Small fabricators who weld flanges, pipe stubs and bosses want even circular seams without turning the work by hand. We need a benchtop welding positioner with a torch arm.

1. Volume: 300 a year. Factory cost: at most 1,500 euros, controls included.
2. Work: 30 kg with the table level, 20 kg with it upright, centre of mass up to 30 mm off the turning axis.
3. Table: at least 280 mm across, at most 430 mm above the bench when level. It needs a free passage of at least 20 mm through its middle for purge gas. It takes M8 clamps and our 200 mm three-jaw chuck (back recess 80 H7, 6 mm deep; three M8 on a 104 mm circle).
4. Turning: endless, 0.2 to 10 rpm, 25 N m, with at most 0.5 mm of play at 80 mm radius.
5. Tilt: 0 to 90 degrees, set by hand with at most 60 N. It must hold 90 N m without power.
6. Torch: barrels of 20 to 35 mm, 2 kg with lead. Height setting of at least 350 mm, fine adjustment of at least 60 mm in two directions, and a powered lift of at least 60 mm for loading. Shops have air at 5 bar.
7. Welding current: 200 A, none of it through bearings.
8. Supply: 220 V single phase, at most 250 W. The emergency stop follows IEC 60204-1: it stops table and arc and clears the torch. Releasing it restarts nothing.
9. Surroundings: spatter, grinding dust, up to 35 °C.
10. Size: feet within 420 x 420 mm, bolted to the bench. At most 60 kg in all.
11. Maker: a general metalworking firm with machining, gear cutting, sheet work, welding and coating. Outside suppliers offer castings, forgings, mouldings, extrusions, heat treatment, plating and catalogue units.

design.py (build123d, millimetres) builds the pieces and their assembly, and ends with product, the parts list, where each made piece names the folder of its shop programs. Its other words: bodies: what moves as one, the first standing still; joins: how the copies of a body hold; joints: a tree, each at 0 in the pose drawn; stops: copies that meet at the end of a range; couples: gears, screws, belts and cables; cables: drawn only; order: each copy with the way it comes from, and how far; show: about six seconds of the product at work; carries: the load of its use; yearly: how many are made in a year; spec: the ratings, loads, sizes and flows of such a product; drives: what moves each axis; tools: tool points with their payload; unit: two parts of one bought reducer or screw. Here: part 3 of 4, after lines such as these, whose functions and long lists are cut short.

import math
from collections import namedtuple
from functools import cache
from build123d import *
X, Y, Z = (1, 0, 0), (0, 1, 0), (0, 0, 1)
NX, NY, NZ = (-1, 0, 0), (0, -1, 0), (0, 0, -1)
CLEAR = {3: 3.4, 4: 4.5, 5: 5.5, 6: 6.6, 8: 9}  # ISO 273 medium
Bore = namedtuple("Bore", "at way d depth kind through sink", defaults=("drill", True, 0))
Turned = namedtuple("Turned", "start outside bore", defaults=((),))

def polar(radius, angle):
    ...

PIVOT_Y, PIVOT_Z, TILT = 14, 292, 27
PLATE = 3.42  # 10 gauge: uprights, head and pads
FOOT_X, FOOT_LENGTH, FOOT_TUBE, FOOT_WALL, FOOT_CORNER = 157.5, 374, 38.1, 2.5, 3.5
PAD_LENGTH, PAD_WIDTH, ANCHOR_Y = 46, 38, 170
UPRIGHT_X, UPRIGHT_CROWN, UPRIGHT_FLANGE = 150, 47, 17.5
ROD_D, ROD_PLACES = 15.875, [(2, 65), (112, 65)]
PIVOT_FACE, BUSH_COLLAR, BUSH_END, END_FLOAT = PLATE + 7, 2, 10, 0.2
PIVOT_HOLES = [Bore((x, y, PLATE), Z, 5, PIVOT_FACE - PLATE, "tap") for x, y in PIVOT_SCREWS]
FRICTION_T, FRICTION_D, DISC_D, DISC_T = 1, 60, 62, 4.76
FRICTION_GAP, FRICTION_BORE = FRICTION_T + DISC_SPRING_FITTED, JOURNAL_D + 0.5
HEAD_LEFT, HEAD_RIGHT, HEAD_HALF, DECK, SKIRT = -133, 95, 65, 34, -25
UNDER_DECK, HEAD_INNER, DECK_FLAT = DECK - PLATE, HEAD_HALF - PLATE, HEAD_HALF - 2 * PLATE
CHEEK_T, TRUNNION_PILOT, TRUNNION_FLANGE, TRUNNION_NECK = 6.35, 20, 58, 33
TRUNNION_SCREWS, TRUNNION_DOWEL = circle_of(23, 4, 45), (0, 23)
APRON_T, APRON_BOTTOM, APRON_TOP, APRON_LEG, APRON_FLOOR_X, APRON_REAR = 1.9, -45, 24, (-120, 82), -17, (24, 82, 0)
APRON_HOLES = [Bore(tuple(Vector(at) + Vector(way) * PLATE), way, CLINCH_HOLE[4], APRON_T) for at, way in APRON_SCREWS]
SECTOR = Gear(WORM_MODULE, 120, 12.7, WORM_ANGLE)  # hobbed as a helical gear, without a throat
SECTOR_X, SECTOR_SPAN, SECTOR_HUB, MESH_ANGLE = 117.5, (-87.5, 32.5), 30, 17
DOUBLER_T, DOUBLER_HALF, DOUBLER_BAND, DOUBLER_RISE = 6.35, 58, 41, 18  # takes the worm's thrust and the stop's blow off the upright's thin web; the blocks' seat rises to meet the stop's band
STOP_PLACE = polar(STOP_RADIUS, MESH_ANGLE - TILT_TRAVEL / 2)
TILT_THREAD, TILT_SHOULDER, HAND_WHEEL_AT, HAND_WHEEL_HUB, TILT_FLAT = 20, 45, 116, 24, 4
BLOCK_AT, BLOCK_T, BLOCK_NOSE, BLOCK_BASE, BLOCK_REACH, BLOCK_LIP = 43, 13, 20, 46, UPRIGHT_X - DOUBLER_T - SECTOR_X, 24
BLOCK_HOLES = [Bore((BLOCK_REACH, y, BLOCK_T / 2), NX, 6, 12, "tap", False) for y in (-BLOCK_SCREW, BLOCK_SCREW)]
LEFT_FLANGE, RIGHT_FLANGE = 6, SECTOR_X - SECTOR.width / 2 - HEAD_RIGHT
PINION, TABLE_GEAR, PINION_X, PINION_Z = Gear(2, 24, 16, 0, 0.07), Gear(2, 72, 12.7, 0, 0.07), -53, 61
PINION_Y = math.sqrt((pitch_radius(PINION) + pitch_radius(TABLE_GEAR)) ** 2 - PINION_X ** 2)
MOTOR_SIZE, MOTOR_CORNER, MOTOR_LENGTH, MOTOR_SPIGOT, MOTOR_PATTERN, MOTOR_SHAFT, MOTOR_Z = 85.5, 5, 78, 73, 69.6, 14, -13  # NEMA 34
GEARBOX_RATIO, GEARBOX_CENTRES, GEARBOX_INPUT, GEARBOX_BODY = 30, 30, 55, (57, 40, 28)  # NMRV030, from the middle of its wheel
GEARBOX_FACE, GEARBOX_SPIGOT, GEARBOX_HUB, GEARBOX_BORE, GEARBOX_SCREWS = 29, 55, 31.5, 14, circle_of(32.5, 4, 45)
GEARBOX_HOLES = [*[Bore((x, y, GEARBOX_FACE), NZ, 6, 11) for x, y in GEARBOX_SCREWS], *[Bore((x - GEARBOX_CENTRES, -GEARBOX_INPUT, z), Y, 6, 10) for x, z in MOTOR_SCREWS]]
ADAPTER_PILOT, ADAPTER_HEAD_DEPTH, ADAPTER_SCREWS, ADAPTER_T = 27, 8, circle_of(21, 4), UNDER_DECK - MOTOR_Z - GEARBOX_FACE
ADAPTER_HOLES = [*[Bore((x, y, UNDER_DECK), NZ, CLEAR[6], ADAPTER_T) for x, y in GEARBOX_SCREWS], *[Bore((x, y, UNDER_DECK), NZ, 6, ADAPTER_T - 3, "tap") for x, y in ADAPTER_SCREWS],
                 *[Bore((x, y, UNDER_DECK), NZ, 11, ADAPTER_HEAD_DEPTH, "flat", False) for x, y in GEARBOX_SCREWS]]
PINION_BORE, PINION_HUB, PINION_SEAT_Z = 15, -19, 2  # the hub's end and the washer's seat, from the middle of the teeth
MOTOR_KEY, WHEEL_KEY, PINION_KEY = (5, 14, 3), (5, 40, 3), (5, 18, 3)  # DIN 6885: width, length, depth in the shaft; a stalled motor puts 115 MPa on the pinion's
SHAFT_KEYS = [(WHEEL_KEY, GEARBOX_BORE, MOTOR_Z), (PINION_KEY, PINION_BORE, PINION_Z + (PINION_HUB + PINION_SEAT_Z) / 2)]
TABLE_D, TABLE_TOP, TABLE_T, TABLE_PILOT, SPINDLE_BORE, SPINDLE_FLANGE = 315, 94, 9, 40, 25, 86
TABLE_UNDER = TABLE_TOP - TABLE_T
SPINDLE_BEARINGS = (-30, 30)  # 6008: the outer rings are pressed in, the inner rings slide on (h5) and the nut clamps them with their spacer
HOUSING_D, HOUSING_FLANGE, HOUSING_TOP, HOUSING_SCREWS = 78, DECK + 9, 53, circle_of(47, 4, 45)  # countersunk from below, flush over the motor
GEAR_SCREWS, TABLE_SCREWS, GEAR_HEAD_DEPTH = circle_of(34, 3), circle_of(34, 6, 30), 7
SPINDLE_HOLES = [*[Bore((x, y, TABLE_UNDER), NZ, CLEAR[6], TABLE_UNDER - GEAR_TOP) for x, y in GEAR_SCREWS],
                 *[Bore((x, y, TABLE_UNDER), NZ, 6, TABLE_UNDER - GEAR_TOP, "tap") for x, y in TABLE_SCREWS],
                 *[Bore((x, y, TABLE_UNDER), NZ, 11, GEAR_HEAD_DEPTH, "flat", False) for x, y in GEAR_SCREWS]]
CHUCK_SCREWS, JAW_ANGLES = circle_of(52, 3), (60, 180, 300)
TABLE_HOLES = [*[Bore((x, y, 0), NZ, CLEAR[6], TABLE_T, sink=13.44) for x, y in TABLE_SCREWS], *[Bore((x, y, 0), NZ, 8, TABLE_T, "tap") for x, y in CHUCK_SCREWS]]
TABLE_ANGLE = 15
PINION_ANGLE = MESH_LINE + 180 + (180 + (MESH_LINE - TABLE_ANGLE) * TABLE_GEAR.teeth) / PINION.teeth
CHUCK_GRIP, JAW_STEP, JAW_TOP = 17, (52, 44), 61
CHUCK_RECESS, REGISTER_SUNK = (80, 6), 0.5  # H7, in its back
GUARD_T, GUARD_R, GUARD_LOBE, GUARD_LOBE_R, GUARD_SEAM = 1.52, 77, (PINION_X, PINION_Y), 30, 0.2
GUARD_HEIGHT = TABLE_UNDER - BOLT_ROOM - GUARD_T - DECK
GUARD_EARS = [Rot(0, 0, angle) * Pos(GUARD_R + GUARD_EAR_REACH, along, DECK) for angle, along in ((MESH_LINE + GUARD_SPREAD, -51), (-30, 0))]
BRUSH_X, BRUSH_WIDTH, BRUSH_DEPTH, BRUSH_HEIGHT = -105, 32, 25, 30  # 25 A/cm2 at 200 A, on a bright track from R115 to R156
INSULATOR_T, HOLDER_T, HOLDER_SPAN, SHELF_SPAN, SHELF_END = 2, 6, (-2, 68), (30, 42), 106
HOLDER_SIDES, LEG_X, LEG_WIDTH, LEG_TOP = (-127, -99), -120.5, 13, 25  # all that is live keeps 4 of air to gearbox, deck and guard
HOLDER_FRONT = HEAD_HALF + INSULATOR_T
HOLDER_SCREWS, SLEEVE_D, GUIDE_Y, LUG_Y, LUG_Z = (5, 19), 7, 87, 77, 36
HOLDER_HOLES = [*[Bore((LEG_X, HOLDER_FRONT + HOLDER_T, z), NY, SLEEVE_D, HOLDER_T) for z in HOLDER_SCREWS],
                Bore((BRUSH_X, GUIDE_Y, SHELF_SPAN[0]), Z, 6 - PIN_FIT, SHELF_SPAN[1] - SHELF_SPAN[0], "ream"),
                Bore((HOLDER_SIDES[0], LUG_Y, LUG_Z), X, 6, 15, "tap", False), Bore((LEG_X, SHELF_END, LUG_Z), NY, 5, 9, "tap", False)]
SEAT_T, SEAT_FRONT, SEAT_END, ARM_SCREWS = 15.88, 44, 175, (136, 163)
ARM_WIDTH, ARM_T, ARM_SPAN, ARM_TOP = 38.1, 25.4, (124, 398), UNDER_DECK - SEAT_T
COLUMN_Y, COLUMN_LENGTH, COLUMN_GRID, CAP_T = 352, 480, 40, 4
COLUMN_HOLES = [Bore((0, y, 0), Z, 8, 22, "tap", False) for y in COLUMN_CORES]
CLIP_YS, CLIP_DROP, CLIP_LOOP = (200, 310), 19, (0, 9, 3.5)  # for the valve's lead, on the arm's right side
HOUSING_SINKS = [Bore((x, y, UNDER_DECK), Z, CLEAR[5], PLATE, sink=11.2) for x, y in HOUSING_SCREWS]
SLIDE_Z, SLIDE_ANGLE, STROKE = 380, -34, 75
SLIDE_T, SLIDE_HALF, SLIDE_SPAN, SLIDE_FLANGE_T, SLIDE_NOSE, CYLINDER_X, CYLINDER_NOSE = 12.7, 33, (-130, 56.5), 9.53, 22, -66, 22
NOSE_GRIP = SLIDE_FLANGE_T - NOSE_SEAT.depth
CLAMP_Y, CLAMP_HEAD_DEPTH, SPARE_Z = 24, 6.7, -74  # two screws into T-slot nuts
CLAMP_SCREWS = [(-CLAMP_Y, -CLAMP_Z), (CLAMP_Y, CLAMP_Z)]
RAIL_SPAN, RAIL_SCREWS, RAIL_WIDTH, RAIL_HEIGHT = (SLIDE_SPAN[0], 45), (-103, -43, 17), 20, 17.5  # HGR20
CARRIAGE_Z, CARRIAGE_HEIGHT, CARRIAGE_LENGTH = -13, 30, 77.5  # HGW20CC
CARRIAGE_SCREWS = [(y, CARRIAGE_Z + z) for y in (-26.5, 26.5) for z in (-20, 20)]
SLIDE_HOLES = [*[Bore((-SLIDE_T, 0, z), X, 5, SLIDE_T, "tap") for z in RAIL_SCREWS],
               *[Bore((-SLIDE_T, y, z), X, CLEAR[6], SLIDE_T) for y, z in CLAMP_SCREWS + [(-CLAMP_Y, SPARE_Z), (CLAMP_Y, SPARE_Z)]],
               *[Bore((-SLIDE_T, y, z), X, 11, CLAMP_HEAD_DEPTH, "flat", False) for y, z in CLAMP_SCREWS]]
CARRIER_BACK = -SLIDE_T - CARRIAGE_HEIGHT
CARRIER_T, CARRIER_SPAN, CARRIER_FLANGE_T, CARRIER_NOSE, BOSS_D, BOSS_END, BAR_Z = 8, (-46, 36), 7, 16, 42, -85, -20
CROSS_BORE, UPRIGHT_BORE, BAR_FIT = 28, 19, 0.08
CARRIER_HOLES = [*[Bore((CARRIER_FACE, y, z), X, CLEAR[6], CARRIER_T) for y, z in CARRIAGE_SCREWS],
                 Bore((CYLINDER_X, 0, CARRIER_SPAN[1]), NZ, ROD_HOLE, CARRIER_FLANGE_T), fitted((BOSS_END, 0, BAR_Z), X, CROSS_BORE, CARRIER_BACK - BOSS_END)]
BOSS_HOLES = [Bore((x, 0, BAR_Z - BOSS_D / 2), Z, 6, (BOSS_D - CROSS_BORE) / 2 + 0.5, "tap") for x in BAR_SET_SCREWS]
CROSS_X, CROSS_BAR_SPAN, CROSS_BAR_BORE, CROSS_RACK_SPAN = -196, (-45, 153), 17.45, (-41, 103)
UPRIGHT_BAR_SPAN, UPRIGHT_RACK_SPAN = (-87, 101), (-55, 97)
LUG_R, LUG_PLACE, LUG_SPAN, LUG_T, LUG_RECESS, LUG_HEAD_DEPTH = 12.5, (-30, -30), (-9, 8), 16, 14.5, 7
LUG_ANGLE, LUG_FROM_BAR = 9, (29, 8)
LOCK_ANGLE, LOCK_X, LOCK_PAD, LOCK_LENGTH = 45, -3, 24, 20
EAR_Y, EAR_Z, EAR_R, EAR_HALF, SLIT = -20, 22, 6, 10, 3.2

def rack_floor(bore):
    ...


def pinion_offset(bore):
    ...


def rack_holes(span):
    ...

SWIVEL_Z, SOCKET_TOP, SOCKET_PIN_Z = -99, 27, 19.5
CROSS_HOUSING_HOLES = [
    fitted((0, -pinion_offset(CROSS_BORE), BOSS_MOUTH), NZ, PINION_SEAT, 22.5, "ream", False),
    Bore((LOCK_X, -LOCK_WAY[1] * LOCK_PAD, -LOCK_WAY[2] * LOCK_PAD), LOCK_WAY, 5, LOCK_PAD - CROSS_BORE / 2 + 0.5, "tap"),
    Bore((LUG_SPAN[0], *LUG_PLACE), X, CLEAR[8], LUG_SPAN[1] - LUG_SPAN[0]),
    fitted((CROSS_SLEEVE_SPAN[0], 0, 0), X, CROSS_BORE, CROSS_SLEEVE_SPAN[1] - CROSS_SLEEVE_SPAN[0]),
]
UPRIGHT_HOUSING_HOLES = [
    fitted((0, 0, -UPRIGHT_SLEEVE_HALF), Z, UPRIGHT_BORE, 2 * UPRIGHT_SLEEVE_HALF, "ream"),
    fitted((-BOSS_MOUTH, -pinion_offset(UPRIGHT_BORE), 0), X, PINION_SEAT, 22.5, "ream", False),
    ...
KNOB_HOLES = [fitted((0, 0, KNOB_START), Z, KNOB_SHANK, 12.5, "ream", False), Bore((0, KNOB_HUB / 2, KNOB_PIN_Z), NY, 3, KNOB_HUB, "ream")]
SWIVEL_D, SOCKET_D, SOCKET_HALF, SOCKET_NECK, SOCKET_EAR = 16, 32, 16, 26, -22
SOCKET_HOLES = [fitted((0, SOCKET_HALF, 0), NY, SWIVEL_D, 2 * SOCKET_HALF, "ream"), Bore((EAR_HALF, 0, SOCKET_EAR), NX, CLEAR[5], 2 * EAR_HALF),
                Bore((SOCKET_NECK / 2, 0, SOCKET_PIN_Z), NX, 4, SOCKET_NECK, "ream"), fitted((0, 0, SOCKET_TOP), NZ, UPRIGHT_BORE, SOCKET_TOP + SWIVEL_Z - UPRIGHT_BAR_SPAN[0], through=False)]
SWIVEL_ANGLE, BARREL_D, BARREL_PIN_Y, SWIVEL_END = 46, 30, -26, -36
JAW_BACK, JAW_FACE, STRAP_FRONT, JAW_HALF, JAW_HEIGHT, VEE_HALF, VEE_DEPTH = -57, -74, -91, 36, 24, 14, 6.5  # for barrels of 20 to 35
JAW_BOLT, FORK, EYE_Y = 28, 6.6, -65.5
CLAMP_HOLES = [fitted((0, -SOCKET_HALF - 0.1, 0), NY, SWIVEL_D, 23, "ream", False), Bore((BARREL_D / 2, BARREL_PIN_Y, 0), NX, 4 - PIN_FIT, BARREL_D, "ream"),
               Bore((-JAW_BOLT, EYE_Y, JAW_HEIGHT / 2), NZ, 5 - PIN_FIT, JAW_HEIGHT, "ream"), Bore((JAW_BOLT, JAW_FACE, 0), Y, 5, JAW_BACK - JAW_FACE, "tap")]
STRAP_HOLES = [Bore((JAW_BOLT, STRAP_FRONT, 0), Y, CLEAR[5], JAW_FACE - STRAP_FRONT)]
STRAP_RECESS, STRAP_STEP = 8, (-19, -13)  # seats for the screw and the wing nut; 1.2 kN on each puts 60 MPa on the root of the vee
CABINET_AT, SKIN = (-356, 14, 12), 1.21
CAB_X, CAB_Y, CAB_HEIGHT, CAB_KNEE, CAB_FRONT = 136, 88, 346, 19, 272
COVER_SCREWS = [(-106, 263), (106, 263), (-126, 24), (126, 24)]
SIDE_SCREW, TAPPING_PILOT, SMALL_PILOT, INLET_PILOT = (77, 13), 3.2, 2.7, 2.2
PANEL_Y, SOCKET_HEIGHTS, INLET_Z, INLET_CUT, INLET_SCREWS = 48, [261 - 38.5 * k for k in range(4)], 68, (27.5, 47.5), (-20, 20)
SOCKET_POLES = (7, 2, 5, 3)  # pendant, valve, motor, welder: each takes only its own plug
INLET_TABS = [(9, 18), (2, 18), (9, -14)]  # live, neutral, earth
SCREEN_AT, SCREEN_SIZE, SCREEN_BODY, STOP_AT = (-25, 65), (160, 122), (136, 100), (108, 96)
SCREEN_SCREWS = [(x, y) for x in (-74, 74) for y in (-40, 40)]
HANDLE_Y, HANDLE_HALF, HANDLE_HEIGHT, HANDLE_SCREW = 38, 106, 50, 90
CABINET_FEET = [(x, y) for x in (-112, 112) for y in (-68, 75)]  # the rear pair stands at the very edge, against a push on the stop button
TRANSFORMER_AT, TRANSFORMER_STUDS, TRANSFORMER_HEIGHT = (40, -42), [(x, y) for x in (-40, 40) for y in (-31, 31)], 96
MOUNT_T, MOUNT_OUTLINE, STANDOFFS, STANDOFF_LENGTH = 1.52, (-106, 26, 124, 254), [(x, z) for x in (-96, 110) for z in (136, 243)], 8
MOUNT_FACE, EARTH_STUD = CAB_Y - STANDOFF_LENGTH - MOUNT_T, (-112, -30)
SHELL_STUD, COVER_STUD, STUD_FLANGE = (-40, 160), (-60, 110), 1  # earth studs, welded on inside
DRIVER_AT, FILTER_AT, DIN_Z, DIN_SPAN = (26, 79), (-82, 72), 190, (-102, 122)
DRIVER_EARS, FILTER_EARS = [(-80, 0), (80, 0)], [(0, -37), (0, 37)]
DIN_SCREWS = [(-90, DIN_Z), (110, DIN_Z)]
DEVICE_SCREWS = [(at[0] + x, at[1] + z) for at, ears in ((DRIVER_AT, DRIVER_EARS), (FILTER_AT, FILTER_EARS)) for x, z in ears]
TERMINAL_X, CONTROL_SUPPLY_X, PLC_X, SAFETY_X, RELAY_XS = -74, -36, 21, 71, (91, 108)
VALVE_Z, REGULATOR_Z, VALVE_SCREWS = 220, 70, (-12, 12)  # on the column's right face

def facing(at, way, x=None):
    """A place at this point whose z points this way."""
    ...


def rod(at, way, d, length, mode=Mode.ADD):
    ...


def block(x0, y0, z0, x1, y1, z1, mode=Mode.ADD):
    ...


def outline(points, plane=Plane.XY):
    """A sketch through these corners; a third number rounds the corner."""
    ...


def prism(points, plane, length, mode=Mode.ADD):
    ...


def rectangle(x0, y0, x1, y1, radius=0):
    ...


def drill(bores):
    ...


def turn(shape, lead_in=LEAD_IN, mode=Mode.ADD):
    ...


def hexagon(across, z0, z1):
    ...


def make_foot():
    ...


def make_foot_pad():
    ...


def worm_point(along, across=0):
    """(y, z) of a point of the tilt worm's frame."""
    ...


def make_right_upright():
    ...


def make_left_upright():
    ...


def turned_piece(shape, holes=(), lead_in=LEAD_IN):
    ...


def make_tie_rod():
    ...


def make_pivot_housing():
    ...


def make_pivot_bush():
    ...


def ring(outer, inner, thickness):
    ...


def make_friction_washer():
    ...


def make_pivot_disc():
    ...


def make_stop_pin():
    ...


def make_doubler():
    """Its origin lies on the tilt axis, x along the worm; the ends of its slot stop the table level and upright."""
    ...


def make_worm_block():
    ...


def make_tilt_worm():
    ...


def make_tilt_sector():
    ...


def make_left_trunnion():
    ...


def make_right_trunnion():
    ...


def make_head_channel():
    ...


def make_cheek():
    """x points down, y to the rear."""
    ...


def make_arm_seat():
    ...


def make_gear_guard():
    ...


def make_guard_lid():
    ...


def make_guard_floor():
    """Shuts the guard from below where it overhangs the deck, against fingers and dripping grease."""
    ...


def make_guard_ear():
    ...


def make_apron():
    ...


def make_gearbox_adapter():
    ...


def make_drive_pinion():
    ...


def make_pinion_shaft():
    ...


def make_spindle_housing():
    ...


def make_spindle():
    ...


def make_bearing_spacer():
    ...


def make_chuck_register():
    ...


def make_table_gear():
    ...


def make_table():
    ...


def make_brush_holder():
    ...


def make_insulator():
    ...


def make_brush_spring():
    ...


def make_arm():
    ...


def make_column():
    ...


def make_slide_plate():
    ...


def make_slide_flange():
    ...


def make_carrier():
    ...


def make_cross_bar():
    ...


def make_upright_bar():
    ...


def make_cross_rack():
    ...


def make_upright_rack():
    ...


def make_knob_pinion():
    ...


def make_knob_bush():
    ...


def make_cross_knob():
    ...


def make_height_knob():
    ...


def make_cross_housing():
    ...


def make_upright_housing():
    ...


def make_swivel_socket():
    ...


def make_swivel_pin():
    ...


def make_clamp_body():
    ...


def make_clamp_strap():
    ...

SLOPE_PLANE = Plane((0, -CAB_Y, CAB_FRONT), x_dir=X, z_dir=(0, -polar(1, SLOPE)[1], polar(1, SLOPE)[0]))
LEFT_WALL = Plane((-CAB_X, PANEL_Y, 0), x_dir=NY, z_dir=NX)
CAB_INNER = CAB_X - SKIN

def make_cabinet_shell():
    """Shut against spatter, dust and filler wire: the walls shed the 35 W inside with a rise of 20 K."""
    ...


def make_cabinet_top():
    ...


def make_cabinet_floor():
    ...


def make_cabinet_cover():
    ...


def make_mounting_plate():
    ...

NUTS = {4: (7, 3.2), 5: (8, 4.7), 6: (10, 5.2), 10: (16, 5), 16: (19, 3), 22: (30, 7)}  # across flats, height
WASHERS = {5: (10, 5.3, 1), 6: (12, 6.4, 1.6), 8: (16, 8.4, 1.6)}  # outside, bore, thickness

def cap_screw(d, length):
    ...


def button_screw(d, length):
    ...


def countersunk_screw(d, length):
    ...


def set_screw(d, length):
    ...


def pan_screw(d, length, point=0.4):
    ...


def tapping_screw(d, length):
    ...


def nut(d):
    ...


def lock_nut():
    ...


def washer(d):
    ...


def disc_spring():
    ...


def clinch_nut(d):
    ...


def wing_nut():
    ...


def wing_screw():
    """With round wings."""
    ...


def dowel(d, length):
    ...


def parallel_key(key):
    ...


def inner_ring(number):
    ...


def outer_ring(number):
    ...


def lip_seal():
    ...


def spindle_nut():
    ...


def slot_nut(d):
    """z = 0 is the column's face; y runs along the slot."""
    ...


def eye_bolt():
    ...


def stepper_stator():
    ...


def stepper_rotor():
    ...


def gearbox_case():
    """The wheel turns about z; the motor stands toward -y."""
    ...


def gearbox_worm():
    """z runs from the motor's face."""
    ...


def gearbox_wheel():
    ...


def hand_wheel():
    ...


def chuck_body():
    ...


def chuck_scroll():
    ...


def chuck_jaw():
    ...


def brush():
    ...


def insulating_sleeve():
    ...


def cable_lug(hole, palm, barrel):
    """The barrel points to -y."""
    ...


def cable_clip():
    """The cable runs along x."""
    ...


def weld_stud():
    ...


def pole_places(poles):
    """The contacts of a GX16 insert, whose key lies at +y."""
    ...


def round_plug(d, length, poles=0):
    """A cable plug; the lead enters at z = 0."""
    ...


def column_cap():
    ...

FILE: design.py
def rail_section(play):
    half = RAIL_WIDTH / 2 + play
    side = [(-SLIDE_T, half), (-SLIDE_T - 7 - play, half), (-SLIDE_T - 9 - play, half - 2.5), (-SLIDE_T - 11 + play, half - 2.5), (-SLIDE_T - 13 + play, half), (-SLIDE_T - RAIL_HEIGHT - play, half)]
    return side + [(x, -y) for x, y in side[::-1]]


def rail():
    with BuildPart() as piece:
        prism(rail_section(0), Plane.XY.offset(RAIL_SPAN[0]), RAIL_SPAN[1] - RAIL_SPAN[0])
        drill([Bore((-SLIDE_T - RAIL_HEIGHT, 0, z), X, d, depth) for z in RAIL_SCREWS for d, depth in ((6, RAIL_HEIGHT), (9.5, 8.5))])
    return piece.part


def carriage():
    with BuildPart() as piece:
        block(-SLIDE_T - 4.6, -22, CARRIAGE_Z - 25.25, CARRIER_BACK, 22, CARRIAGE_Z + 25.25)
        block(CARRIER_BACK + 10, -31.5, CARRIAGE_Z - 25.25, CARRIER_BACK, 31.5, CARRIAGE_Z + 25.25)
        prism(rail_section(0.04), Plane.XY.offset(RAIL_SPAN[0]), 200, Mode.SUBTRACT)
        drill([Bore((CARRIER_BACK, y, z), X, 6, 10) for y, z in CARRIAGE_SCREWS])
    return piece.part


@cache
def carriage_cap():
    length = (CARRIAGE_LENGTH - 50.5) / 2
    with BuildPart() as piece:
        prism(rectangle(CARRIER_BACK + 1, -21.5, -SLIDE_T - 4.6, 21.5, 2), Plane.XY, length)
        prism(rail_section(0.1), Plane.XY, 20, Mode.SUBTRACT)
        drill([Bore((CARRIER_BACK + 9, y, z), way, 6, 1.5) for y in (-15, 15) for z, way in ((0, Z), (length, NZ))])  # sunk screws of the wiper
    return piece.part


CYLINDER_CAP, CYLINDER_TUBE, CYLINDER_BORE, CAP_D, PORT_D, PISTON, CAP_SPIGOT = 18, 110, 25, 33, 9.7, 20, 6  # ports G1/8
CYLINDER_PORTS = (CYLINDER_CAP / 2, CYLINDER_TUBE + 1.5 * CYLINDER_CAP)
TUBE_END = CYLINDER_CAP + CYLINDER_TUBE
PISTON_TOP = TUBE_END - CAP_SPIGOT


def air_port(z, chamber):
    drill([Bore((0, -CAP_D / 2, z), Y, PORT_D, 7), Bore((0, -CAP_D / 2, z), Y, 3, 9.5), Bore((0, -8.5, z), (0, 0, math.copysign(1, chamber - z)), 3, abs(chamber - z))])


def cylinder_nose():
    inside = PISTON_TOP - PISTON - STROKE
    with BuildPart() as cap:
        turn(Turned(-22, [(CYLINDER_NOSE, 0), (CAP_D, CYLINDER_CAP), (CYLINDER_BORE, inside)], [(10.06, inside)]))
        air_port(CYLINDER_PORTS[0], inside)
    return cap.part


def cylinder_tail():
    with BuildPart() as cap:
        turn(Turned(PISTON_TOP, [(CYLINDER_BORE, TUBE_END), (CAP_D, TUBE_END + CYLINDER_CAP), (CYLINDER_NOSE, TUBE_END + 45)]))
        rod((0, -12, TUBE_END + 35), Y, 8, 24, Mode.SUBTRACT)
        air_port(CYLINDER_PORTS[1], PISTON_TOP)
    return cap.part


def piston_rod():
    return turned_piece(Turned(-52, [(10, PISTON_TOP - PISTON), (CYLINDER_BORE - 0.06, PISTON_TOP)]))


@cache
def throttle():
    """z runs out of the port."""
    with BuildPart() as valve:
        turn(Turned(-6, [(PORT_D, 0), (9, 14), (5, 19), (8, 23)]))
        hexagon(11, 13, 16)
        drill([Bore((0, 0, -6), Z, 3, 14), Bore((0, 0, 7), X, 3, 5)])
    return valve.part


@cache
def throttle_elbow():
    with BuildPart() as elbow:
        rod((0, 0, 0.5), Z, 14, 12.5)
        rod((0, 0, 7), X, 12, 24)
        rod((24, 0, 7), X, 9, 2)
        rod((26, 0, 7), X, 12, 1.5)
        drill([Bore((0, 0, 0), Z, 9, 14), Bore((0, 0, 7), X, 3, 28), Bore((27.5, 0, 7), NX, 6, 14)])
    return elbow.part


PILOT_RISES, PILOT_ENTRY = (26, 14), (17, 5)  # how far check valve and tee lift the throttles off their ports; where the pilot tube enters


def pilot_block(rise, passage):
    """Between port and throttle; z runs out of the port, and the pilot tube enters along x."""
    reach, height = PILOT_ENTRY
    with BuildPart() as piece:
        turn(Turned(-6, [(PORT_D, 0.5), (14, rise)]))
        rod((0, 0, height), X, 8, reach)
        drill([Bore((0, 0, rise), NZ, PORT_D, 7), Bore((0, 0, -6), Z, 3, rise), Bore((reach, 0, height), NX, 4, 7), Bore((reach, 0, height), NX, 2, passage)])
    return piece.part


def air_valve():
    """On the column's right face: x outward, y to the rear of its slot."""
    with BuildPart() as valve:
        block(0, -17, -34, 22, 18, 34)
        rod((11, 0, 34), Z, 9, 40)  # armature tube
        for z in (-9, 9):
            rod((11, 18, z), Y, 12, 13)
        rod((11, -17, 0), NY, 12, 13)
        rod((11, -24, 0), NZ, 11.5, 16)
        drill([Bore((0, 0, z), X, CLEAR[4], 22) for z in VALVE_SCREWS])
    return valve.part


def solenoid_coil():
    with BuildPart() as coil:
        block(0, -14, 34, 22, 15, 68)
        rod((11, 0, 68), Z, 16, 8)
        block(1, 15, 44, 21, 45, 70)  # plug to EN 175301-803, form B
        rod((11, 35, 44), NZ, 12, 4)
        rod((11, 0, 34), Z, 9, 40, Mode.SUBTRACT)
    return coil.part


def regulator():
    with BuildPart() as body:
        block(0, -26, -18, 32, 10, 18)
        rod((16, 10, 0), Y, 28, 36)
        rod((16, -14, 18), Z, 12, 13)
        rod((16, -14, -18), NZ, 9, 20)  # nipple for the shop's air
        drill([Bore((0, 0, z), X, CLEAR[4], 32) for z in VALVE_SCREWS])
    return body.part


def panel_socket(poles):
    with BuildPart() as socket:
        turn(Turned(-9, [(16, 0), (19, 2), (16, 9)]), 0.3)
        rod((0, 0, 9), NZ, 13, 7, Mode.SUBTRACT)
        for x, y in pole_places(poles):
            rod((x, y, 2), Z, 1.5, 5)
        block(-0.8, 5.3, 2, 0.8, 7, 8)  # key
    return socket.part


def mains_inlet():
    with BuildPart() as inlet:
        prism([(14, 29, 2), (-14, 29, 2), (-25, 0, 3), (-14, -29, 2), (14, -29, 2), (25, 0, 3)], Plane.XY, 3)
        block(-13.5, -23.5, -17, 13.5, 23.5, 0)
        for x, y in INLET_TABS:
            block(x - 0.4, y - 2.4, -24, x + 0.4, y + 2.4, -17)
        prism([(-12, -22), (12, -22), (12, -11), (7, -6), (-7, -6), (-12, -11)], Plane.XY.offset(-13), 16, Mode.SUBTRACT)
        for x, y in ((-7, -16), (7, -16), (0, -12)):
            block(x - 1, y - 2, -13, x + 1, y + 2, -1)
        block(-10, -3, 3, 10, 4, 3.8)  # fuse drawer
        drill([Bore((x, 0, 3), NZ, 3.2, 3) for x in INLET_SCREWS])
    return inlet.part


def mains_rocker():
    with BuildPart() as rocker:
        prism([(-7, 3), (7, 3), (7, 4), (0, 4.5), (-7, 7)], Plane.XZ.offset(-20), 11)
    return rocker.part


def screen_housing():
    with BuildPart() as housing:
        with BuildSketch():
            RectangleRounded(*SCREEN_SIZE, 3)
        extrude(amount=7)
        chamfer(housing.edges().group_by(Axis.Z)[-1], 1.5)
        block(-SCREEN_BODY[0] / 2, -SCREEN_BODY[1] / 2, -26, SCREEN_BODY[0] / 2, SCREEN_BODY[1] / 2, 0)
        block(-74, -55, 6, 74, 55, 7, Mode.SUBTRACT)
        drill([Bore((x, y, 0), Z, 3, 5.5) for x, y in SCREEN_SCREWS])
    return housing.part


def screen_foil():
    with BuildPart() as foil:
        block(-74, -55, 6, 74, 55, 6.8)
        block(-48, -24, 6, 48, 34, 7, Mode.SUBTRACT)
    return foil.part


def screen_glass():
    with BuildPart() as glass:
        block(-48, -24, 6, 48, 34, 6.5)
    return glass.part


def stop_collar():
    return turned_piece(Turned(-14, [(22, 0), (29, 9)]), lead_in=1)


def stop_mushroom():
    with BuildPart() as head:
        revolve(outline([(0, 9), (11, 9), (11, 19), (16, 20), (16, 28, 3), (0, 30)], Plane.XZ), Axis.Z)
        with BuildSketch(Plane.XY.offset(19)):
            with PolarLocations(16.3, 24):
                Circle(1)  # the rim is ribbed for the twist
        extrude(amount=6, mode=Mode.SUBTRACT)
    return head.part


def stop_contacts():
    with BuildPart() as contacts:
        rod((0, 0, -SKIN), NZ, 29, 14)
        block(-12, -12, -15, 12, 12, -45)
        rod((0, 0, 0), NZ, 22, 14.5, Mode.SUBTRACT)
    return contacts.part


def handle():
    with BuildPart() as grip:
        half = [(HANDLE_HALF - 36, 0), (HANDLE_HALF, 0), (HANDLE_HALF, 25, 6), (HANDLE_HALF - 20, HANDLE_HEIGHT, 8)]
        under = (HANDLE_HALF - 36, HANDLE_HEIGHT - 11, 5)
        prism([under, *half, *[(-p[0], *p[1:]) for p in (*half[::-1], under)]], Plane.XZ.offset(-12), 24)
        fillet([e for e in grip.edges() if abs(abs(e.center().Y) - 12) < 0.01 and e.center().Z > 0.01], 3)
        drill([Bore((x, 0, HANDLE_HEIGHT), NZ, d, depth) for x in (-HANDLE_SCREW, HANDLE_SCREW) for d, depth in ((CLEAR[6], HANDLE_HEIGHT), (13, HANDLE_HEIGHT - 15))])
    return grip.part


@cache
def rubber_foot():
    with BuildPart() as foot:
        revolve(outline([(2.25, 0), (13, 0), (11, -CABINET_AT[2], 1.5), (5, -CABINET_AT[2]), (5, -4), (2.25, -4)], Plane.XZ), Axis.Z)
    return foot.part


def eared_box(width, height, depth, ears):
    """A unit for the mounting plate, with a terminal strip along the front's lower edge."""
    with BuildPart() as unit:
        block(-width / 2, -height / 2, 0, width / 2, height / 2, depth)
        for x, y in ears:
            block(min(x, 0) - 5, min(y, 0) - 5, 0, max(x, 0) + 5, max(y, 0) + 5, 2)
        block(4 - width / 2, 12 - height / 2, depth, width / 2 - 4, 24 - height / 2, depth + 3)
        drill([Bore((x, y, 0), Z, 4, 2) for x, y in ears])
    return unit.part


def transformer():
    with BuildPart() as unit:
        prism(rectangle(-48, -38, 48, 38, 3), Plane.XY, 2)
        block(-48, -22, 2, 48, 22, 84)  # core
        prism(rectangle(-31, -38, 31, 38, 12), Plane.XY.offset(20), 46)  # windings
        for y in (-13, 13):
            block(-30, y - 7, 84, 30, y + 7, TRANSFORMER_HEIGHT)  # shrouded terminals
        drill([Bore((x, y, 0), Z, CLEAR[4], 2) for x, y in TRANSFORMER_STUDS])
    return unit.part


def din_rail():
    """EN 60715, 35 x 7.5."""
    side = [(13.5, 0), (13.5, 6.5), (17.5, 6.5), (17.5, 7.5), (12.5, 7.5), (12.5, 1)]
    with BuildPart() as strip:
        prism(side + [(-y, z) for y, z in side[::-1]], Plane.YZ.offset(DIN_SPAN[0]), DIN_SPAN[1] - DIN_SPAN[0])
        drill([Bore((x, 0, 0), Z, 4, 1) for x, _ in DIN_SCREWS])
    return strip.part


def din_unit(width, height, depth):
    """A unit that clips on the rail, with a terminal step at top and bottom."""
    side = [(17.5, 7.5), (17.5, 6.5), (16, 6.5), (16, 4.5), (height / 2, 4.5), (height / 2, depth - 12), (height / 2 - 14, depth - 12), (height / 2 - 14, depth)]
    with BuildPart() as unit:
        prism(side + [(-y, z) for y, z in side[::-1]], Plane.YZ.offset(-width / 2), width)
    return unit.part


# ==== Places ====

WORLD = Location()
HEAD = Pos(0, PIVOT_Y, PIVOT_Z) * Rot(TILT, 0, 0)
SIDES = [facing((s * UPRIGHT_X, PIVOT_Y, PIVOT_Z), (s, 0, 0), (0, s, 0)) for s in (-1, 1)]
WORM = facing((SECTOR_X, *worm_point(0)), (0, *polar(1, MESH_ANGLE)), (0, *polar(1, MESH_ANGLE + 90)))
BLOCKS = [WORM * facing((0, 0, s * BLOCK_AT), (0, 0, s), Y) for s in (-1, 1)]
TRUNNIONS = [HEAD * facing((HEAD_LEFT, 0, 0), NX, NZ), HEAD * facing((HEAD_RIGHT, 0, 0), X, NZ)]
SPINDLE_AT = HEAD * Rot(0, 0, TABLE_ANGLE)
TABLE_AT = SPINDLE_AT * Pos(0, 0, TABLE_TOP)
ADAPTER_AT = HEAD * Pos(PINION_X, PINION_Y, 0)
SHAFT, GEARBOX = ADAPTER_AT * Rot(0, 0, PINION_ANGLE), ADAPTER_AT * Pos(0, 0, MOTOR_Z)
SHAFT_ENDS = [SHAFT * Pos(0, 0, PINION_Z + PINION_SEAT_Z), SHAFT * facing((0, 0, MOTOR_Z - GEARBOX_HUB), NZ)]
MOTOR = GEARBOX * facing((-GEARBOX_CENTRES, -GEARBOX_INPUT, 0), Y, X)
BRUSH_LUG = HEAD * facing((HOLDER_SIDES[0], LUG_Y, LUG_Z), NX, NY)
PIGTAIL_LUG = HEAD * facing((LEG_X, SHELF_END, LUG_Z), Y, NZ)
CLIPS = [HEAD * facing((ARM_WIDTH / 2, y, ARM_TOP - CLIP_DROP), X, Y) for y in CLIP_YS]
COLUMN = HEAD * Pos(0, COLUMN_Y, ARM_TOP)
VALVE, REGULATOR = (HEAD * Pos(COLUMN_GRID / 2, COLUMN_Y + COLUMN_GRID / 2, z) for z in (VALVE_Z, REGULATOR_Z))
SLIDE = HEAD * Pos(-COLUMN_GRID / 2, COLUMN_Y, SLIDE_Z) * Rot(SLIDE_ANGLE, 0, 0)
CYLINDER = SLIDE * Pos(CYLINDER_X, 0, SLIDE_SPAN[1] + NOSE_GRIP)
PORTS = [CYLINDER * facing((0, -CAP_D / 2, z), NY, way) for z, way in zip(CYLINDER_PORTS, (Z, NZ))]  # lifting, lowering
THROTTLES = [place * Pos(0, 0, rise) for place, rise in zip(PORTS, PILOT_RISES)]
CROSS = SLIDE * Pos(CROSS_X, 0, BAR_Z)
UPRIGHT = CROSS * Pos(LUG_SPAN[1], *LUG_PLACE) * Rot(LUG_ANGLE, 0, 0) * Pos(0, -LUG_FROM_BAR[0], -LUG_FROM_BAR[1])
BARS = [CROSS * facing((0, 0, 0), NY, X), UPRIGHT * facing((0, 0, 0), NY, Z)]

RACKS = [bar * Pos(0, 0, rack_floor(bore)) for bar, bore in zip(BARS, (CROSS_BORE, UPRIGHT_BORE))]
KNOBS = [CROSS * facing((0, -pinion_offset(CROSS_BORE), 0), Z, Y), UPRIGHT * facing((0, -pinion_offset(UPRIGHT_BORE), 0), NX, Y)]
SWIVEL = UPRIGHT * Pos(0, 0, SWIVEL_Z)
CLAMP = SWIVEL * Rot(0, -SWIVEL_ANGLE, 0)
CABINET = Pos(*CABINET_AT)
SCREEN, STOP = (CABINET * SLOPE_PLANE.location * Pos(*at) for at in (SCREEN_AT, STOP_AT))
SOCKETS = [CABINET * LEFT_WALL.location * Pos(0, z) for z in SOCKET_HEIGHTS]
INLET = CABINET * LEFT_WALL.location * Pos(0, INLET_Z)
MOUNT = CABINET * facing((0, MOUNT_FACE, 0), NY, X)
TRANSFORMER = CABINET * Pos(*TRANSFORMER_AT, SKIN)
EARTH = CABINET * Pos(*EARTH_STUD, SKIN) * Rot(0, 0, 180)
BONDS = [CABINET * facing((-CAB_INNER, *SHELL_STUD), X, NY), CABINET * facing((COVER_STUD[0], SKIN - CAB_Y, COVER_STUD[1]), Y, X)]
EARTH_LUGS = [EARTH, EARTH * Pos(0, 0, 1.6) * Rot(0, 0, -90), *[place * Pos(0, 0, STUD_FLANGE) for place in BONDS]]
MOTOR_PLUG, VALVE_PLUG, RETURN_PLUG = facing((-335, 122, 9), X), facing((-320, 190, 9), X), facing((-330, 155, 14), X)


def seat(frame, bore, proud=0, x=None):
    """Where the head of a screw for this hole bears, so far proud of its mouth."""
    return frame * facing(Vector(bore.at) - Vector(bore.way) * proud, -Vector(bore.way), x)


def pinned(frame, bore, length):
    """Where a pin of this length lies in the middle of its hole."""
    return frame * facing(Vector(bore.at) + Vector(bore.way) * (bore.depth - length) / 2, bore.way)


if __name__ == "__main__":
    m4x8, m6x12, m6x16, m8x16, m8x25 = button_screw(4, 8), cap_screw(6, 12), cap_screw(6, 16), cap_screw(8, 16), cap_screw(8, 25)
    foot, pad, rod_, pivot, bush = make_foot(), make_foot_pad(), make_tie_rod(), make_pivot_housing(), make_pivot_bush()
    cheek, bearer, pinion, knob_bush = make_cheek(), make_worm_block(), make_knob_pinion(), make_knob_bush()
    jaw, sheet_screw, small_screw, relay = chuck_jaw(), tapping_screw(4.2, 9.5), tapping_screw(3.5, 6.5), din_unit(16, 78, 66)
    assembly = Compound(children=[
        *[Pos(s * FOOT_X, 0, PLATE) * foot for s in (-1, 1)],  # Foot
        *[Pos(s * FOOT_X, 0, 0) * Rot(0, 0, a) * Pos(0, ANCHOR_Y, 0) * pad for s in (-1, 1) for a in (0, 180)],  # Foot pad
        facing((-UPRIGHT_X, 0, 0), X, Y) * make_left_upright(),  # Left upright-1
        facing((UPRIGHT_X, 0, 0), X, Y) * make_right_upright(),  # Right upright-1
        *[facing((-UPRIGHT_X, y, z), X) * rod_ for y, z in ROD_PLACES],  # Tie rod
        *[facing((s * (UPRIGHT_X + PLATE), y, z), (s, 0, 0)) * m8x16 for s in (-1, 1) for y, z in ROD_PLACES],  # Tie rod screw
        *[side * pivot for side in SIDES],  # Pivot housing
        *[side * bush for side in SIDES],  # Pivot bush
        *[seat(side, hole, PLATE) * button_screw(5, 10) for side in SIDES for hole in PIVOT_HOLES],  # Pivot screw
        *[side * Pos(0, 0, PIVOT_FACE) * make_friction_washer() for side in SIDES],  # Friction washer
        *[side * Pos(0, 0, PIVOT_FACE + FRICTION_T) * disc_spring() for side in SIDES],  # Disc spring
        *[side * Pos(0, 0, PIVOT_FACE + FRICTION_GAP) * make_pivot_disc() for side in SIDES],  # Pivot disc
        *[side * Pos(0, 0, PIVOT_FACE + FRICTION_GAP + DISC_T) * washer(8) for side in SIDES],  # Disc washer
        *[side * Pos(0, 0, PIVOT_FACE + FRICTION_GAP + DISC_T + WASHERS[8][2]) * button_screw(8, 16) for side in SIDES],  # Disc screw
        SIDES[1] * Rot(0, 0, MESH_ANGLE) * Pos(0, 0, -DOUBLER_T) * make_doubler(),  # Doubler-1
        *[place * bearer for place in BLOCKS],  # Worm block
        *[seat(place, hole, DOUBLER_T + PLATE) * cap_screw(6, 20) for place in BLOCKS for hole in BLOCK_HOLES],  # Block screw
        *[place * Pos(0, 0, TILT_SHOULDER - BLOCK_AT) * outer_ring(7001) for place in BLOCKS],  # Tilt bearing outer
        *[place * Pos(0, 0, TILT_SHOULDER - BLOCK_AT) * inner_ring(7001) for place in BLOCKS],  # Tilt bearing inner
        WORM * make_tilt_worm(),  # Tilt worm-1
        WORM * Pos(0, 0, HAND_WHEEL_AT) * hand_wheel(),  # Hand wheel-1
        WORM * facing((TILT_FLAT + 10, 0, HAND_WHEEL_AT + 11), X) * set_screw(5, 10),  # Hand wheel screw-1

        HEAD * make_head_channel(),  # Head channel-1
        *[place * Pos(0, 0, -CHEEK_T) * cheek for place in TRUNNIONS],  # Cheek
        HEAD * Pos(0, 0, ARM_TOP) * make_arm_seat(),  # Arm seat-1
        HEAD * Pos(0, 0, DECK) * make_guard_floor(),  # Guard floor-1
        HEAD * Pos(0, 0, DECK) * make_gear_guard(),  # Gear guard-1
        HEAD * Pos(0, 0, DECK + GUARD_HEIGHT) * make_guard_lid(),  # Guard lid-1
        *[HEAD * ear * make_guard_ear() for ear in GUARD_EARS],  # Guard ear
        *[HEAD * ear * Pos(0, 0, GUARD_T) * washer(6) for ear in GUARD_EARS],  # Guard washer
        *[HEAD * ear * Pos(0, 0, GUARD_T + WASHERS[6][2]) * cap_screw(6, 8) for ear in GUARD_EARS],  # Guard screw
        HEAD * make_apron(),  # Apron-1
        *[seat(HEAD, hole, -APRON_T) * Rot(180, 0, 0) * clinch_nut(4) for hole in APRON_HOLES],  # Apron nut
        *[seat(HEAD, hole, PLATE) * m4x8 for hole in APRON_HOLES],  # Apron screw
        TRUNNIONS[0] * make_left_trunnion(),  # Left trunnion-1
        TRUNNIONS[1] * make_right_trunnion(),  # Right trunnion-1
        TRUNNIONS[1] * Pos(0, 0, SECTOR_X - HEAD_RIGHT) * make_tilt_sector(),  # Tilt sector-1
        TRUNNIONS[1] * Pos(*STOP_PLACE, RIGHT_FLANGE + SECTOR.width) * make_stop_pin(),  # Stop pin-1
        TRUNNIONS[0] * Pos(*TRUNNION_DOWEL, -6) * dowel(6, 12),  # Trunnion dowel-1
        TRUNNIONS[1] * Pos(*TRUNNION_DOWEL, -6) * dowel(6, 35),  # Sector dowel-1
        *[TRUNNIONS[0] * Pos(x, y, LEFT_FLANGE) * m6x12 for x, y in TRUNNION_SCREWS],  # Trunnion screw
        *[TRUNNIONS[1] * Pos(x, y, RIGHT_FLANGE + SECTOR.width) * cap_screw(6, 35) for x, y in TRUNNION_SCREWS],  # Sector screw

        ADAPTER_AT * make_gearbox_adapter(),  # Gearbox adapter-1
        *[seat(ADAPTER_AT, hole, PLATE) * m6x12 for hole in ADAPTER_HOLES[4:8]],  # Adapter screw
        *[seat(ADAPTER_AT, hole, -ADAPTER_HEAD_DEPTH) * m6x16 for hole in ADAPTER_HOLES[:4]],  # Case screw
        GEARBOX * gearbox_case(),  # Gearbox case-1
        MOTOR * gearbox_worm(),  # Gearbox worm-1
        SHAFT * Pos(0, 0, MOTOR_Z) * gearbox_wheel(),  # Gearbox wheel-1
        MOTOR * stepper_stator(),  # Stepper stator-1
        MOTOR * stepper_rotor(),  # Stepper rotor-1
        *[seat(GEARBOX, hole, 10) * cap_screw(6, 20) for hole in GEARBOX_HOLES[4:]],  # Motor screw
        SHAFT * make_pinion_shaft(),  # Pinion shaft-1
        SHAFT * Pos(GEARBOX_BORE / 2 - WHEEL_KEY[2], 0, SHAFT_KEYS[0][2]) * parallel_key(WHEEL_KEY),  # Wheel key-1
        SHAFT * Pos(0, 0, PINION_Z) * make_drive_pinion(),  # Drive pinion-1
        SHAFT * Pos(PINION_BORE / 2 - PINION_KEY[2], 0, SHAFT_KEYS[1][2]) * parallel_key(PINION_KEY),  # Pinion key-1
        *[end * ring(22, CLEAR[6], 2) for end in SHAFT_ENDS],  # Pinion washer
        *[end * Pos(0, 0, 2) * button_screw(6, 12) for end in SHAFT_ENDS],  # Pinion screw

        HEAD * make_spindle_housing(),  # Spindle housing-1
        *[seat(HEAD, hole) * countersunk_screw(5, 12) for hole in HOUSING_SINKS],  # Housing screw
        *[HEAD * Pos(0, 0, z) * outer_ring(6008) for z in SPINDLE_BEARINGS],  # Spindle bearing outer
        *[HEAD * Pos(0, 0, z) * inner_ring(6008) for z in SPINDLE_BEARINGS],  # Spindle bearing inner
        HEAD * Pos(0, 0, HOUSING_TOP - 7) * lip_seal(),  # Lip seal-1
        SPINDLE_AT * make_spindle(),  # Spindle-1
        SPINDLE_AT * make_bearing_spacer(),  # Bearing spacer-1
        SPINDLE_AT * facing((0, 0, SPINDLE_BEARINGS[0]), NZ) * spindle_nut(),  # Spindle nut-1
        SPINDLE_AT * Pos(0, 0, PINION_Z) * make_table_gear(),  # Table gear-1
        *[seat(SPINDLE_AT, hole, -GEAR_HEAD_DEPTH) * cap_screw(6, 20) for hole in SPINDLE_HOLES[:3]],  # Gear screw
        TABLE_AT * make_table(),  # Table-1
        *[seat(TABLE_AT, hole) * countersunk_screw(6, 16) for hole in TABLE_HOLES[:6]],  # Table screw
        TABLE_AT * chuck_body(),  # Chuck body-1
        TABLE_AT * Pos(0, 0, REGISTER_SUNK) * make_chuck_register(),  # Chuck register-1
        TABLE_AT * Rot(0, 0, -4) * chuck_scroll(),  # Chuck scroll-1
        *[TABLE_AT * Rot(0, 0, angle) * jaw for angle in JAW_ANGLES],  # Chuck jaw
        *[seat(TABLE_AT, hole, CHUCK_GRIP) * m8x25 for hole in TABLE_HOLES[6:]],  # Chuck screw

        HEAD * facing((LEG_X, HOLDER_FRONT, 0), NY, X) * make_insulator(),  # Insulator-1
        HEAD * make_brush_holder(),  # Brush holder-1
        *[seat(HEAD, hole) * insulating_sleeve() for hole in HOLDER_HOLES[:2]],  # Insulating sleeve
        *[seat(HEAD, hole, 1.5) * washer(5) for hole in HOLDER_HOLES[:2]],  # Holder washer
        *[seat(HEAD, hole, 1.5 + WASHERS[5][2]) * cap_screw(5, 20) for hole in HOLDER_HOLES[:2]],  # Holder screw
        *[HEAD * facing((LEG_X, HEAD_INNER, z), NY) * clinch_nut(5) for z in HOLDER_SCREWS],  # Holder nut
        HEAD * Pos(BRUSH_X, GUIDE_Y, SHELF_SPAN[0]) * dowel(6, 40),  # Brush guide-1
        HEAD * Pos(BRUSH_X, GUIDE_Y, SHELF_SPAN[1]) * make_brush_spring(),  # Brush spring-1
        HEAD * Pos(BRUSH_X, GUIDE_Y, TABLE_UNDER - BRUSH_HEIGHT) * brush(),  # Brush-1
        BRUSH_LUG * cable_lug(6.4, 15, 12),  # Return lug-1
        BRUSH_LUG * Pos(0, 0, 3) * button_screw(6, 16),  # Lug screw-1
        PIGTAIL_LUG * cable_lug(5.3, 12, 9),  # Pigtail lug-1
        PIGTAIL_LUG * Pos(0, 0, 2.4) * cap_screw(5, 10),  # Pigtail screw-1
        RETURN_PLUG * round_plug(28, 85),  # Return plug-1
        MOTOR_PLUG * round_plug(18, 38, SOCKET_POLES[2]),  # Motor plug-1
        VALVE_PLUG * round_plug(18, 38, SOCKET_POLES[1]),  # Valve plug-1

        HEAD * Pos(0, 0, ARM_TOP) * make_arm(),  # Arm-1
        *[HEAD * Pos(0, y, UNDER_DECK) * cap_screw(8, 35) for y in ARM_SCREWS],  # Arm screw
        *[place * cable_clip() for place in CLIPS],  # Cable clip
        *[place * Pos(0, 0, 2) * pan_screw(4, 8) for place in CLIPS],  # Clip screw
        COLUMN * make_column(),  # Column-1
        *[seat(COLUMN, hole, ARM_T) * cap_screw(8, 45) for hole in COLUMN_HOLES],  # Column screw
        COLUMN * Pos(0, 0, COLUMN_LENGTH) * column_cap(),  # Column cap-1
        VALVE * air_valve(),  # Air valve-1
        VALVE * solenoid_coil(),  # Solenoid coil-1
        REGULATOR * regulator(),  # Regulator-1
        *[place * facing((0, 0, z), X, Y) * slot_nut(4) for place in (REGULATOR, VALVE) for z in VALVE_SCREWS],  # Valve slot nut
        *[VALVE * facing((22, 0, z), X) * cap_screw(4, 30) for z in VALVE_SCREWS],  # Valve screw
        *[REGULATOR * facing((32, 0, z), X) * cap_screw(4, 40) for z in VALVE_SCREWS],  # Regulator screw

        SLIDE * make_slide_plate(),  # Slide plate-1
        SLIDE * Pos(0, 0, SLIDE_SPAN[1]) * make_slide_flange(),  # Slide flange-1
        *[SLIDE * Pos(0, y, z) * Rot(-SLIDE_ANGLE, 0, 0) * facing((0, 0, 0), NX, Y) * slot_nut(6) for y, z in CLAMP_SCREWS],  # Slide slot nut
        *[SLIDE * facing((CLAMP_HEAD_DEPTH - SLIDE_T, y, z), NX) * m6x16 for y, z in CLAMP_SCREWS],  # Slide screw
        SLIDE * rail(),  # Rail-1
        *[seat(SLIDE, hole, RAIL_HEIGHT - 8.5) * cap_screw(5, 20) for hole in SLIDE_HOLES[:3]],  # Rail screw
        SLIDE * carriage(),  # Carriage-1
        *[SLIDE * Pos(0, 0, CARRIAGE_Z + z) * carriage_cap() for z in (-CARRIAGE_LENGTH / 2, 25.25)],  # Carriage cap
        CYLINDER * cylinder_nose(),  # Cylinder nose-1
        CYLINDER * Pos(0, 0, CYLINDER_CAP) * ring(29, CYLINDER_BORE, CYLINDER_TUBE),  # Cylinder tube-1
        CYLINDER * cylinder_tail(),  # Cylinder tail-1
        CYLINDER * piston_rod(),  # Piston rod-1
        CYLINDER * Pos(0, 0, -NOSE_GRIP - NUTS[22][1]) * Rot(0, 0, 30) * nut(22),  # Nose nut-1
        PORTS[0] * pilot_block(PILOT_RISES[0], 10),  # Check valve-1
        PORTS[1] * pilot_block(PILOT_RISES[1], PILOT_ENTRY[0]),  # Pilot tee-1
        *[place * throttle() for place in THROTTLES],  # Throttle
        *[place * throttle_elbow() for place in THROTTLES],  # Throttle elbow
        SLIDE * make_carrier(),  # Carrier-1
        *[seat(SLIDE, hole) * m6x16 for hole in CARRIER_HOLES[:4]],  # Carrier screw
        *[SLIDE * Pos(CYLINDER_X, 0, CARRIER_SPAN[1] + z) * Rot(0, 0, 30) * nut(10) for z in (0, -CARRIER_FLANGE_T - NUTS[10][1])],  # Rod nut

        BARS[0] * make_cross_bar(),  # Cross bar-1
        *[seat(SLIDE, hole, 10 - (BOSS_D - CROSS_BORE + BAR_FIT) / 2) * cap_screw(6, 10) for hole in BOSS_HOLES],  # Bar set screw
        RACKS[0] * make_cross_rack(),  # Cross rack-1
        *[seat(RACKS[0], hole) * cap_screw(3, 8) for hole in rack_holes(CROSS_RACK_SPAN)],  # Cross rack screw
        CROSS * make_cross_housing(),  # Cross housing-1
        seat(CROSS, CROSS_HOUSING_HOLES[1], LOCK_LENGTH - LOCK_PAD + (CROSS_BORE - BAR_FIT) / 2, (1, -0.3, 0.3)) * wing_screw(),  # Lock screw-1
        UPRIGHT * make_upright_housing(),  # Upright housing-1
        seat(CROSS, CROSS_HOUSING_HOLES[2], -LUG_HEAD_DEPTH) * m8x25,  # Lug bolt-1
        *[place * pinion for place in KNOBS],  # Knob pinion
        *[place * knob_bush for place in KNOBS],  # Knob bush
        KNOBS[0] * make_cross_knob(),  # Cross knob-1
        KNOBS[1] * make_height_knob(),  # Height knob-1
        *[pinned(place, KNOB_HOLES[1], 14) * dowel(3, 14) for place in KNOBS],  # Knob pin
        *[seat(place, hole) * pan_screw(5, 30) for place, hole in ((UPRIGHT, UPRIGHT_HOUSING_HOLES[4]), (UPRIGHT, UPRIGHT_HOUSING_HOLES[5]), (SWIVEL, SOCKET_HOLES[1]))],  # Ear screw
        UPRIGHT * facing((EAR_HALF, EAR_Y, EAR_Z), X) * lock_nut(),  # Ear nut-1
        UPRIGHT * facing((EAR_HALF, EAR_Y, -EAR_Z), X, Y) * wing_nut(),  # Wing nut-1
        SWIVEL * facing((-EAR_HALF, 0, SOCKET_EAR), NX, (0, 1, 1)) * wing_nut(),  # Wing nut-2
        CLAMP * facing((-JAW_BOLT, STRAP_FRONT + STRAP_RECESS, 0), NY, Z) * wing_nut(),  # Wing nut-3
        BARS[1] * make_upright_bar(),  # Upright bar-1
        RACKS[1] * make_upright_rack(),  # Upright rack-1
        *[seat(RACKS[1], hole) * cap_screw(3, 10) for hole in rack_holes(UPRIGHT_RACK_SPAN)],  # Upright rack screw
        SWIVEL * make_swivel_socket(),  # Swivel socket-1
        pinned(SWIVEL, SOCKET_HOLES[2], 24) * dowel(4, 24),  # Socket pin-1
        CLAMP * facing((0, 0, 0), Y, X) * make_swivel_pin(),  # Swivel pin-1
        CLAMP * make_clamp_body(),  # Clamp body-1
        pinned(CLAMP, CLAMP_HOLES[1], 28) * dowel(4, 28),  # Barrel pin-1
        CLAMP * make_clamp_strap(),  # Clamp strap-1
        CLAMP * Pos(-JAW_BOLT, EYE_Y, 0) * eye_bolt(),  # Swing bolt-1
        pinned(CLAMP, CLAMP_HOLES[2], 24) * dowel(5, 24),  # Swing pin-1
        seat(CLAMP, STRAP_HOLES[0], -STRAP_RECESS) * pan_screw(5, 45),  # Strap screw-1

        CABINET * make_cabinet_shell(),  # Cabinet shell-1
        CABINET * make_cabinet_top(),  # Cabinet top-1
        CABINET * make_cabinet_floor(),  # Cabinet floor-1
        CABINET * facing((0, SKIN - CAB_Y, 0), NY, X) * make_cabinet_cover(),  # Cabinet cover-1
        *[CABINET * facing((x, -CAB_Y, z), NY) * sheet_screw for x, z in COVER_SCREWS],  # Cover screw
        *[CABINET * facing((s * CAB_X, *SIDE_SCREW), (s, 0, 0)) * sheet_screw for s in (-1, 1)],  # Floor screw
        *[CABINET * Pos(x, y, 0) * rubber_foot() for x, y in CABINET_FEET],  # Rubber foot
        *[CABINET * facing((x, y, -4), NZ) * sheet_screw for x, y in CABINET_FEET],  # Foot screw
        CABINET * Pos(0, HANDLE_Y, CAB_HEIGHT) * handle(),  # Handle-1
        *[CABINET * Pos(x, HANDLE_Y, CAB_HEIGHT + 15) * cap_screw(6, 25) for x in (-HANDLE_SCREW, HANDLE_SCREW)],  # Handle screw
        *[CABINET * facing((x, HANDLE_Y, CAB_HEIGHT - SKIN), NZ) * nut(6) for x in (-HANDLE_SCREW, HANDLE_SCREW)],  # Handle nut
        SCREEN * screen_housing(),  # Screen housing-1
        SCREEN * screen_foil(),  # Screen foil-1
        SCREEN * screen_glass(),  # Screen glass-1
        *[SCREEN * facing((x, y, -SKIN), NZ) * cap_screw(3, 6) for x, y in SCREEN_SCREWS],  # Screen screw
        STOP * stop_collar(),  # Stop collar-1
        STOP * stop_mushroom(),  # Stop mushroom-1
        STOP * stop_contacts(),  # Stop contacts-1
        SOCKETS[0] * panel_socket(SOCKET_POLES[0]),  # Pendant socket-1
        SOCKETS[1] * panel_socket(SOCKET_POLES[1]),  # Valve socket-1
        SOCKETS[2] * panel_socket(SOCKET_POLES[2]),  # Motor socket-1
        SOCKETS[3] * panel_socket(SOCKET_POLES[3]),  # Welder socket-1
        *[place * facing((0, 0, -SKIN), NZ) * nut(16) for place in SOCKETS],  # Socket nut
        INLET * mains_inlet(),  # Mains inlet-1
        INLET * mains_rocker(),  # Mains rocker-1
        *[INLET * Pos(x, 0, 3) * tapping_screw(2.9, 9.5) for x in INLET_SCREWS],  # Inlet screw
        EARTH * Pos(0, 0, -SKIN) * dowel(4, 12),  # Earth stud-1
        *[place * weld_stud() for place in BONDS],  # Bonding stud
        *[place * cable_lug(4.3, 8, 5) for place in EARTH_LUGS],  # Earth lug
        *[place * Pos(0, 0, 1.6) * ring(8, 4.3, 0.5) for place in EARTH_LUGS[1:]],  # Earth washer
        *[place * Pos(0, 0, 2.1) * nut(4) for place in EARTH_LUGS[1:]],  # Earth nut
        *[CABINET * facing((x, CAB_Y, z), NY) * ring(7.1, 4, STANDOFF_LENGTH) for x, z in STANDOFFS],  # Standoff
        MOUNT * Pos(0, 0, -MOUNT_T) * make_mounting_plate(),  # Mounting plate-1
        *[MOUNT * Pos(x, z) * pan_screw(4, 8) for x, z in STANDOFFS],  # Mounting screw
        MOUNT * Pos(*DRIVER_AT) * Rot(0, 0, 180) * eared_box(151, 97, 48, DRIVER_EARS),  # Stepper driver-1
        MOUNT * Pos(*FILTER_AT) * eared_box(40, 64, 28, FILTER_EARS),  # Mains filter-1
        TRANSFORMER * transformer(),  # Motor supply-1
        *[TRANSFORMER * Pos(x, y, -SKIN) * dowel(4, 12) for x, y in TRANSFORMER_STUDS],  # Supply stud
        *[TRANSFORMER * Pos(x, y, 2) * nut(4) for x, y in TRANSFORMER_STUDS],  # Supply nut
        *[MOUNT * Pos(x, z, 2) * small_screw for x, z in DEVICE_SCREWS],  # Device screw
        MOUNT * Pos(0, DIN_Z) * din_rail(),  # DIN rail-1
        *[MOUNT * Pos(x, z, 1) * small_screw for x, z in DIN_SCREWS],  # DIN screw
        MOUNT * Pos(TERMINAL_X, DIN_Z) * din_unit(36, 56, 48),  # Terminal block-1
        MOUNT * Pos(CONTROL_SUPPLY_X, DIN_Z) * din_unit(35, 90, 62),  # Control supply-1
        MOUNT * Pos(PLC_X, DIN_Z) * din_unit(75, 90, 75),  # PLC-1
        MOUNT * Pos(SAFETY_X, DIN_Z) * din_unit(22.5, 99, 114),  # Safety relay-1
        *[MOUNT * Pos(x, DIN_Z) * relay for x in RELAY_XS],  # Relay
    ])


# ==== Product ====

BLUE, WHITE, BLACK, BRIGHT, ALLOY = "#1f9ade paint", "#ececec paint", "blackened steel", "steel", "aluminium"
S235, C45, FREE, DC01, CAST_ALLOY, BAR_ALLOY = "mild steel S235", "steel C45", "free-cutting steel 11SMnPb30", "steel DC01", "aluminium A356", "aluminium 6061-T6"

MADE = {
    "Foot": (S235, BLUE), "Foot pad": (S235, BLUE), "Left upright": (S235, BLUE), "Right upright": (S235, BLUE), "Tie rod": (FREE, BLACK),
    "Pivot housing": (FREE, BLACK), "Pivot bush": ("phosphor bronze", "bronze"), "Friction washer": ("phenolic laminate", "black plastic"), "Pivot disc": (S235, BLUE),
    "Doubler": (S235, BLUE), "Stop pin": (C45, BLACK), "Worm block": (S235, BLACK), "Tilt worm": ("case-hardening steel 16MnCr5", BLACK), "Tilt sector": (C45, BLACK),
    "Left trunnion": (C45, BLACK), "Right trunnion": (C45, BLACK), "Head channel": (S235, BLUE), "Cheek": (S235, BLUE), "Arm seat": (S235, BLUE),
    "Gear guard": (DC01, BLUE), "Guard lid": (DC01, BLUE), "Guard floor": (DC01, BLUE), "Guard ear": (DC01, BLUE), "Apron": (DC01, BLUE),
    "Gearbox adapter": (FREE, BLACK), "Pinion shaft": (C45, BRIGHT), "Drive pinion": (C45, BRIGHT), "Bearing spacer": (S235, BRIGHT),
    "Spindle housing": (S235, BLACK), "Spindle": (C45, BRIGHT), "Table gear": (C45, BRIGHT), "Table": (S235, BLACK), "Chuck register": (FREE, BLACK),
    "Insulator": ("phenolic laminate", "brown plastic"), "Brush holder": ("brass C360", "brass"), "Brush spring": ("stainless steel 304", "stainless steel"),
    "Arm": (S235, BLACK), "Column": ("aluminium 6063-T6", ALLOY), "Slide plate": (S235, BLUE), "Slide flange": (S235, BLUE), "Carrier": (BAR_ALLOY, BLUE),
    "Cross bar": (S235, "chrome"), "Upright bar": (C45, "chrome"), "Cross rack": ("brass C360", "brass"), "Upright rack": ("brass C360", "brass"),
    "Cross housing": (CAST_ALLOY, ALLOY), "Upright housing": (CAST_ALLOY, ALLOY), "Knob pinion": (C45, BLACK), "Knob bush": ("brass C360", "brass"),
    "Cross knob": (BAR_ALLOY, ALLOY), "Height knob": (BAR_ALLOY, ALLOY), "Swivel socket": (CAST_ALLOY, ALLOY), "Swivel pin": ("stainless steel 303", "stainless steel"),
    "Clamp body": (CAST_ALLOY, ALLOY), "Clamp strap": (CAST_ALLOY, ALLOY), "Cabinet shell": (DC01, WHITE), "Cabinet top": (DC01, WHITE),
    "Cabinet floor": (DC01, WHITE), "Cabinet cover": (DC01, WHITE), "Mounting plate": ("galvanised steel DX51D", "zinc steel"),
}
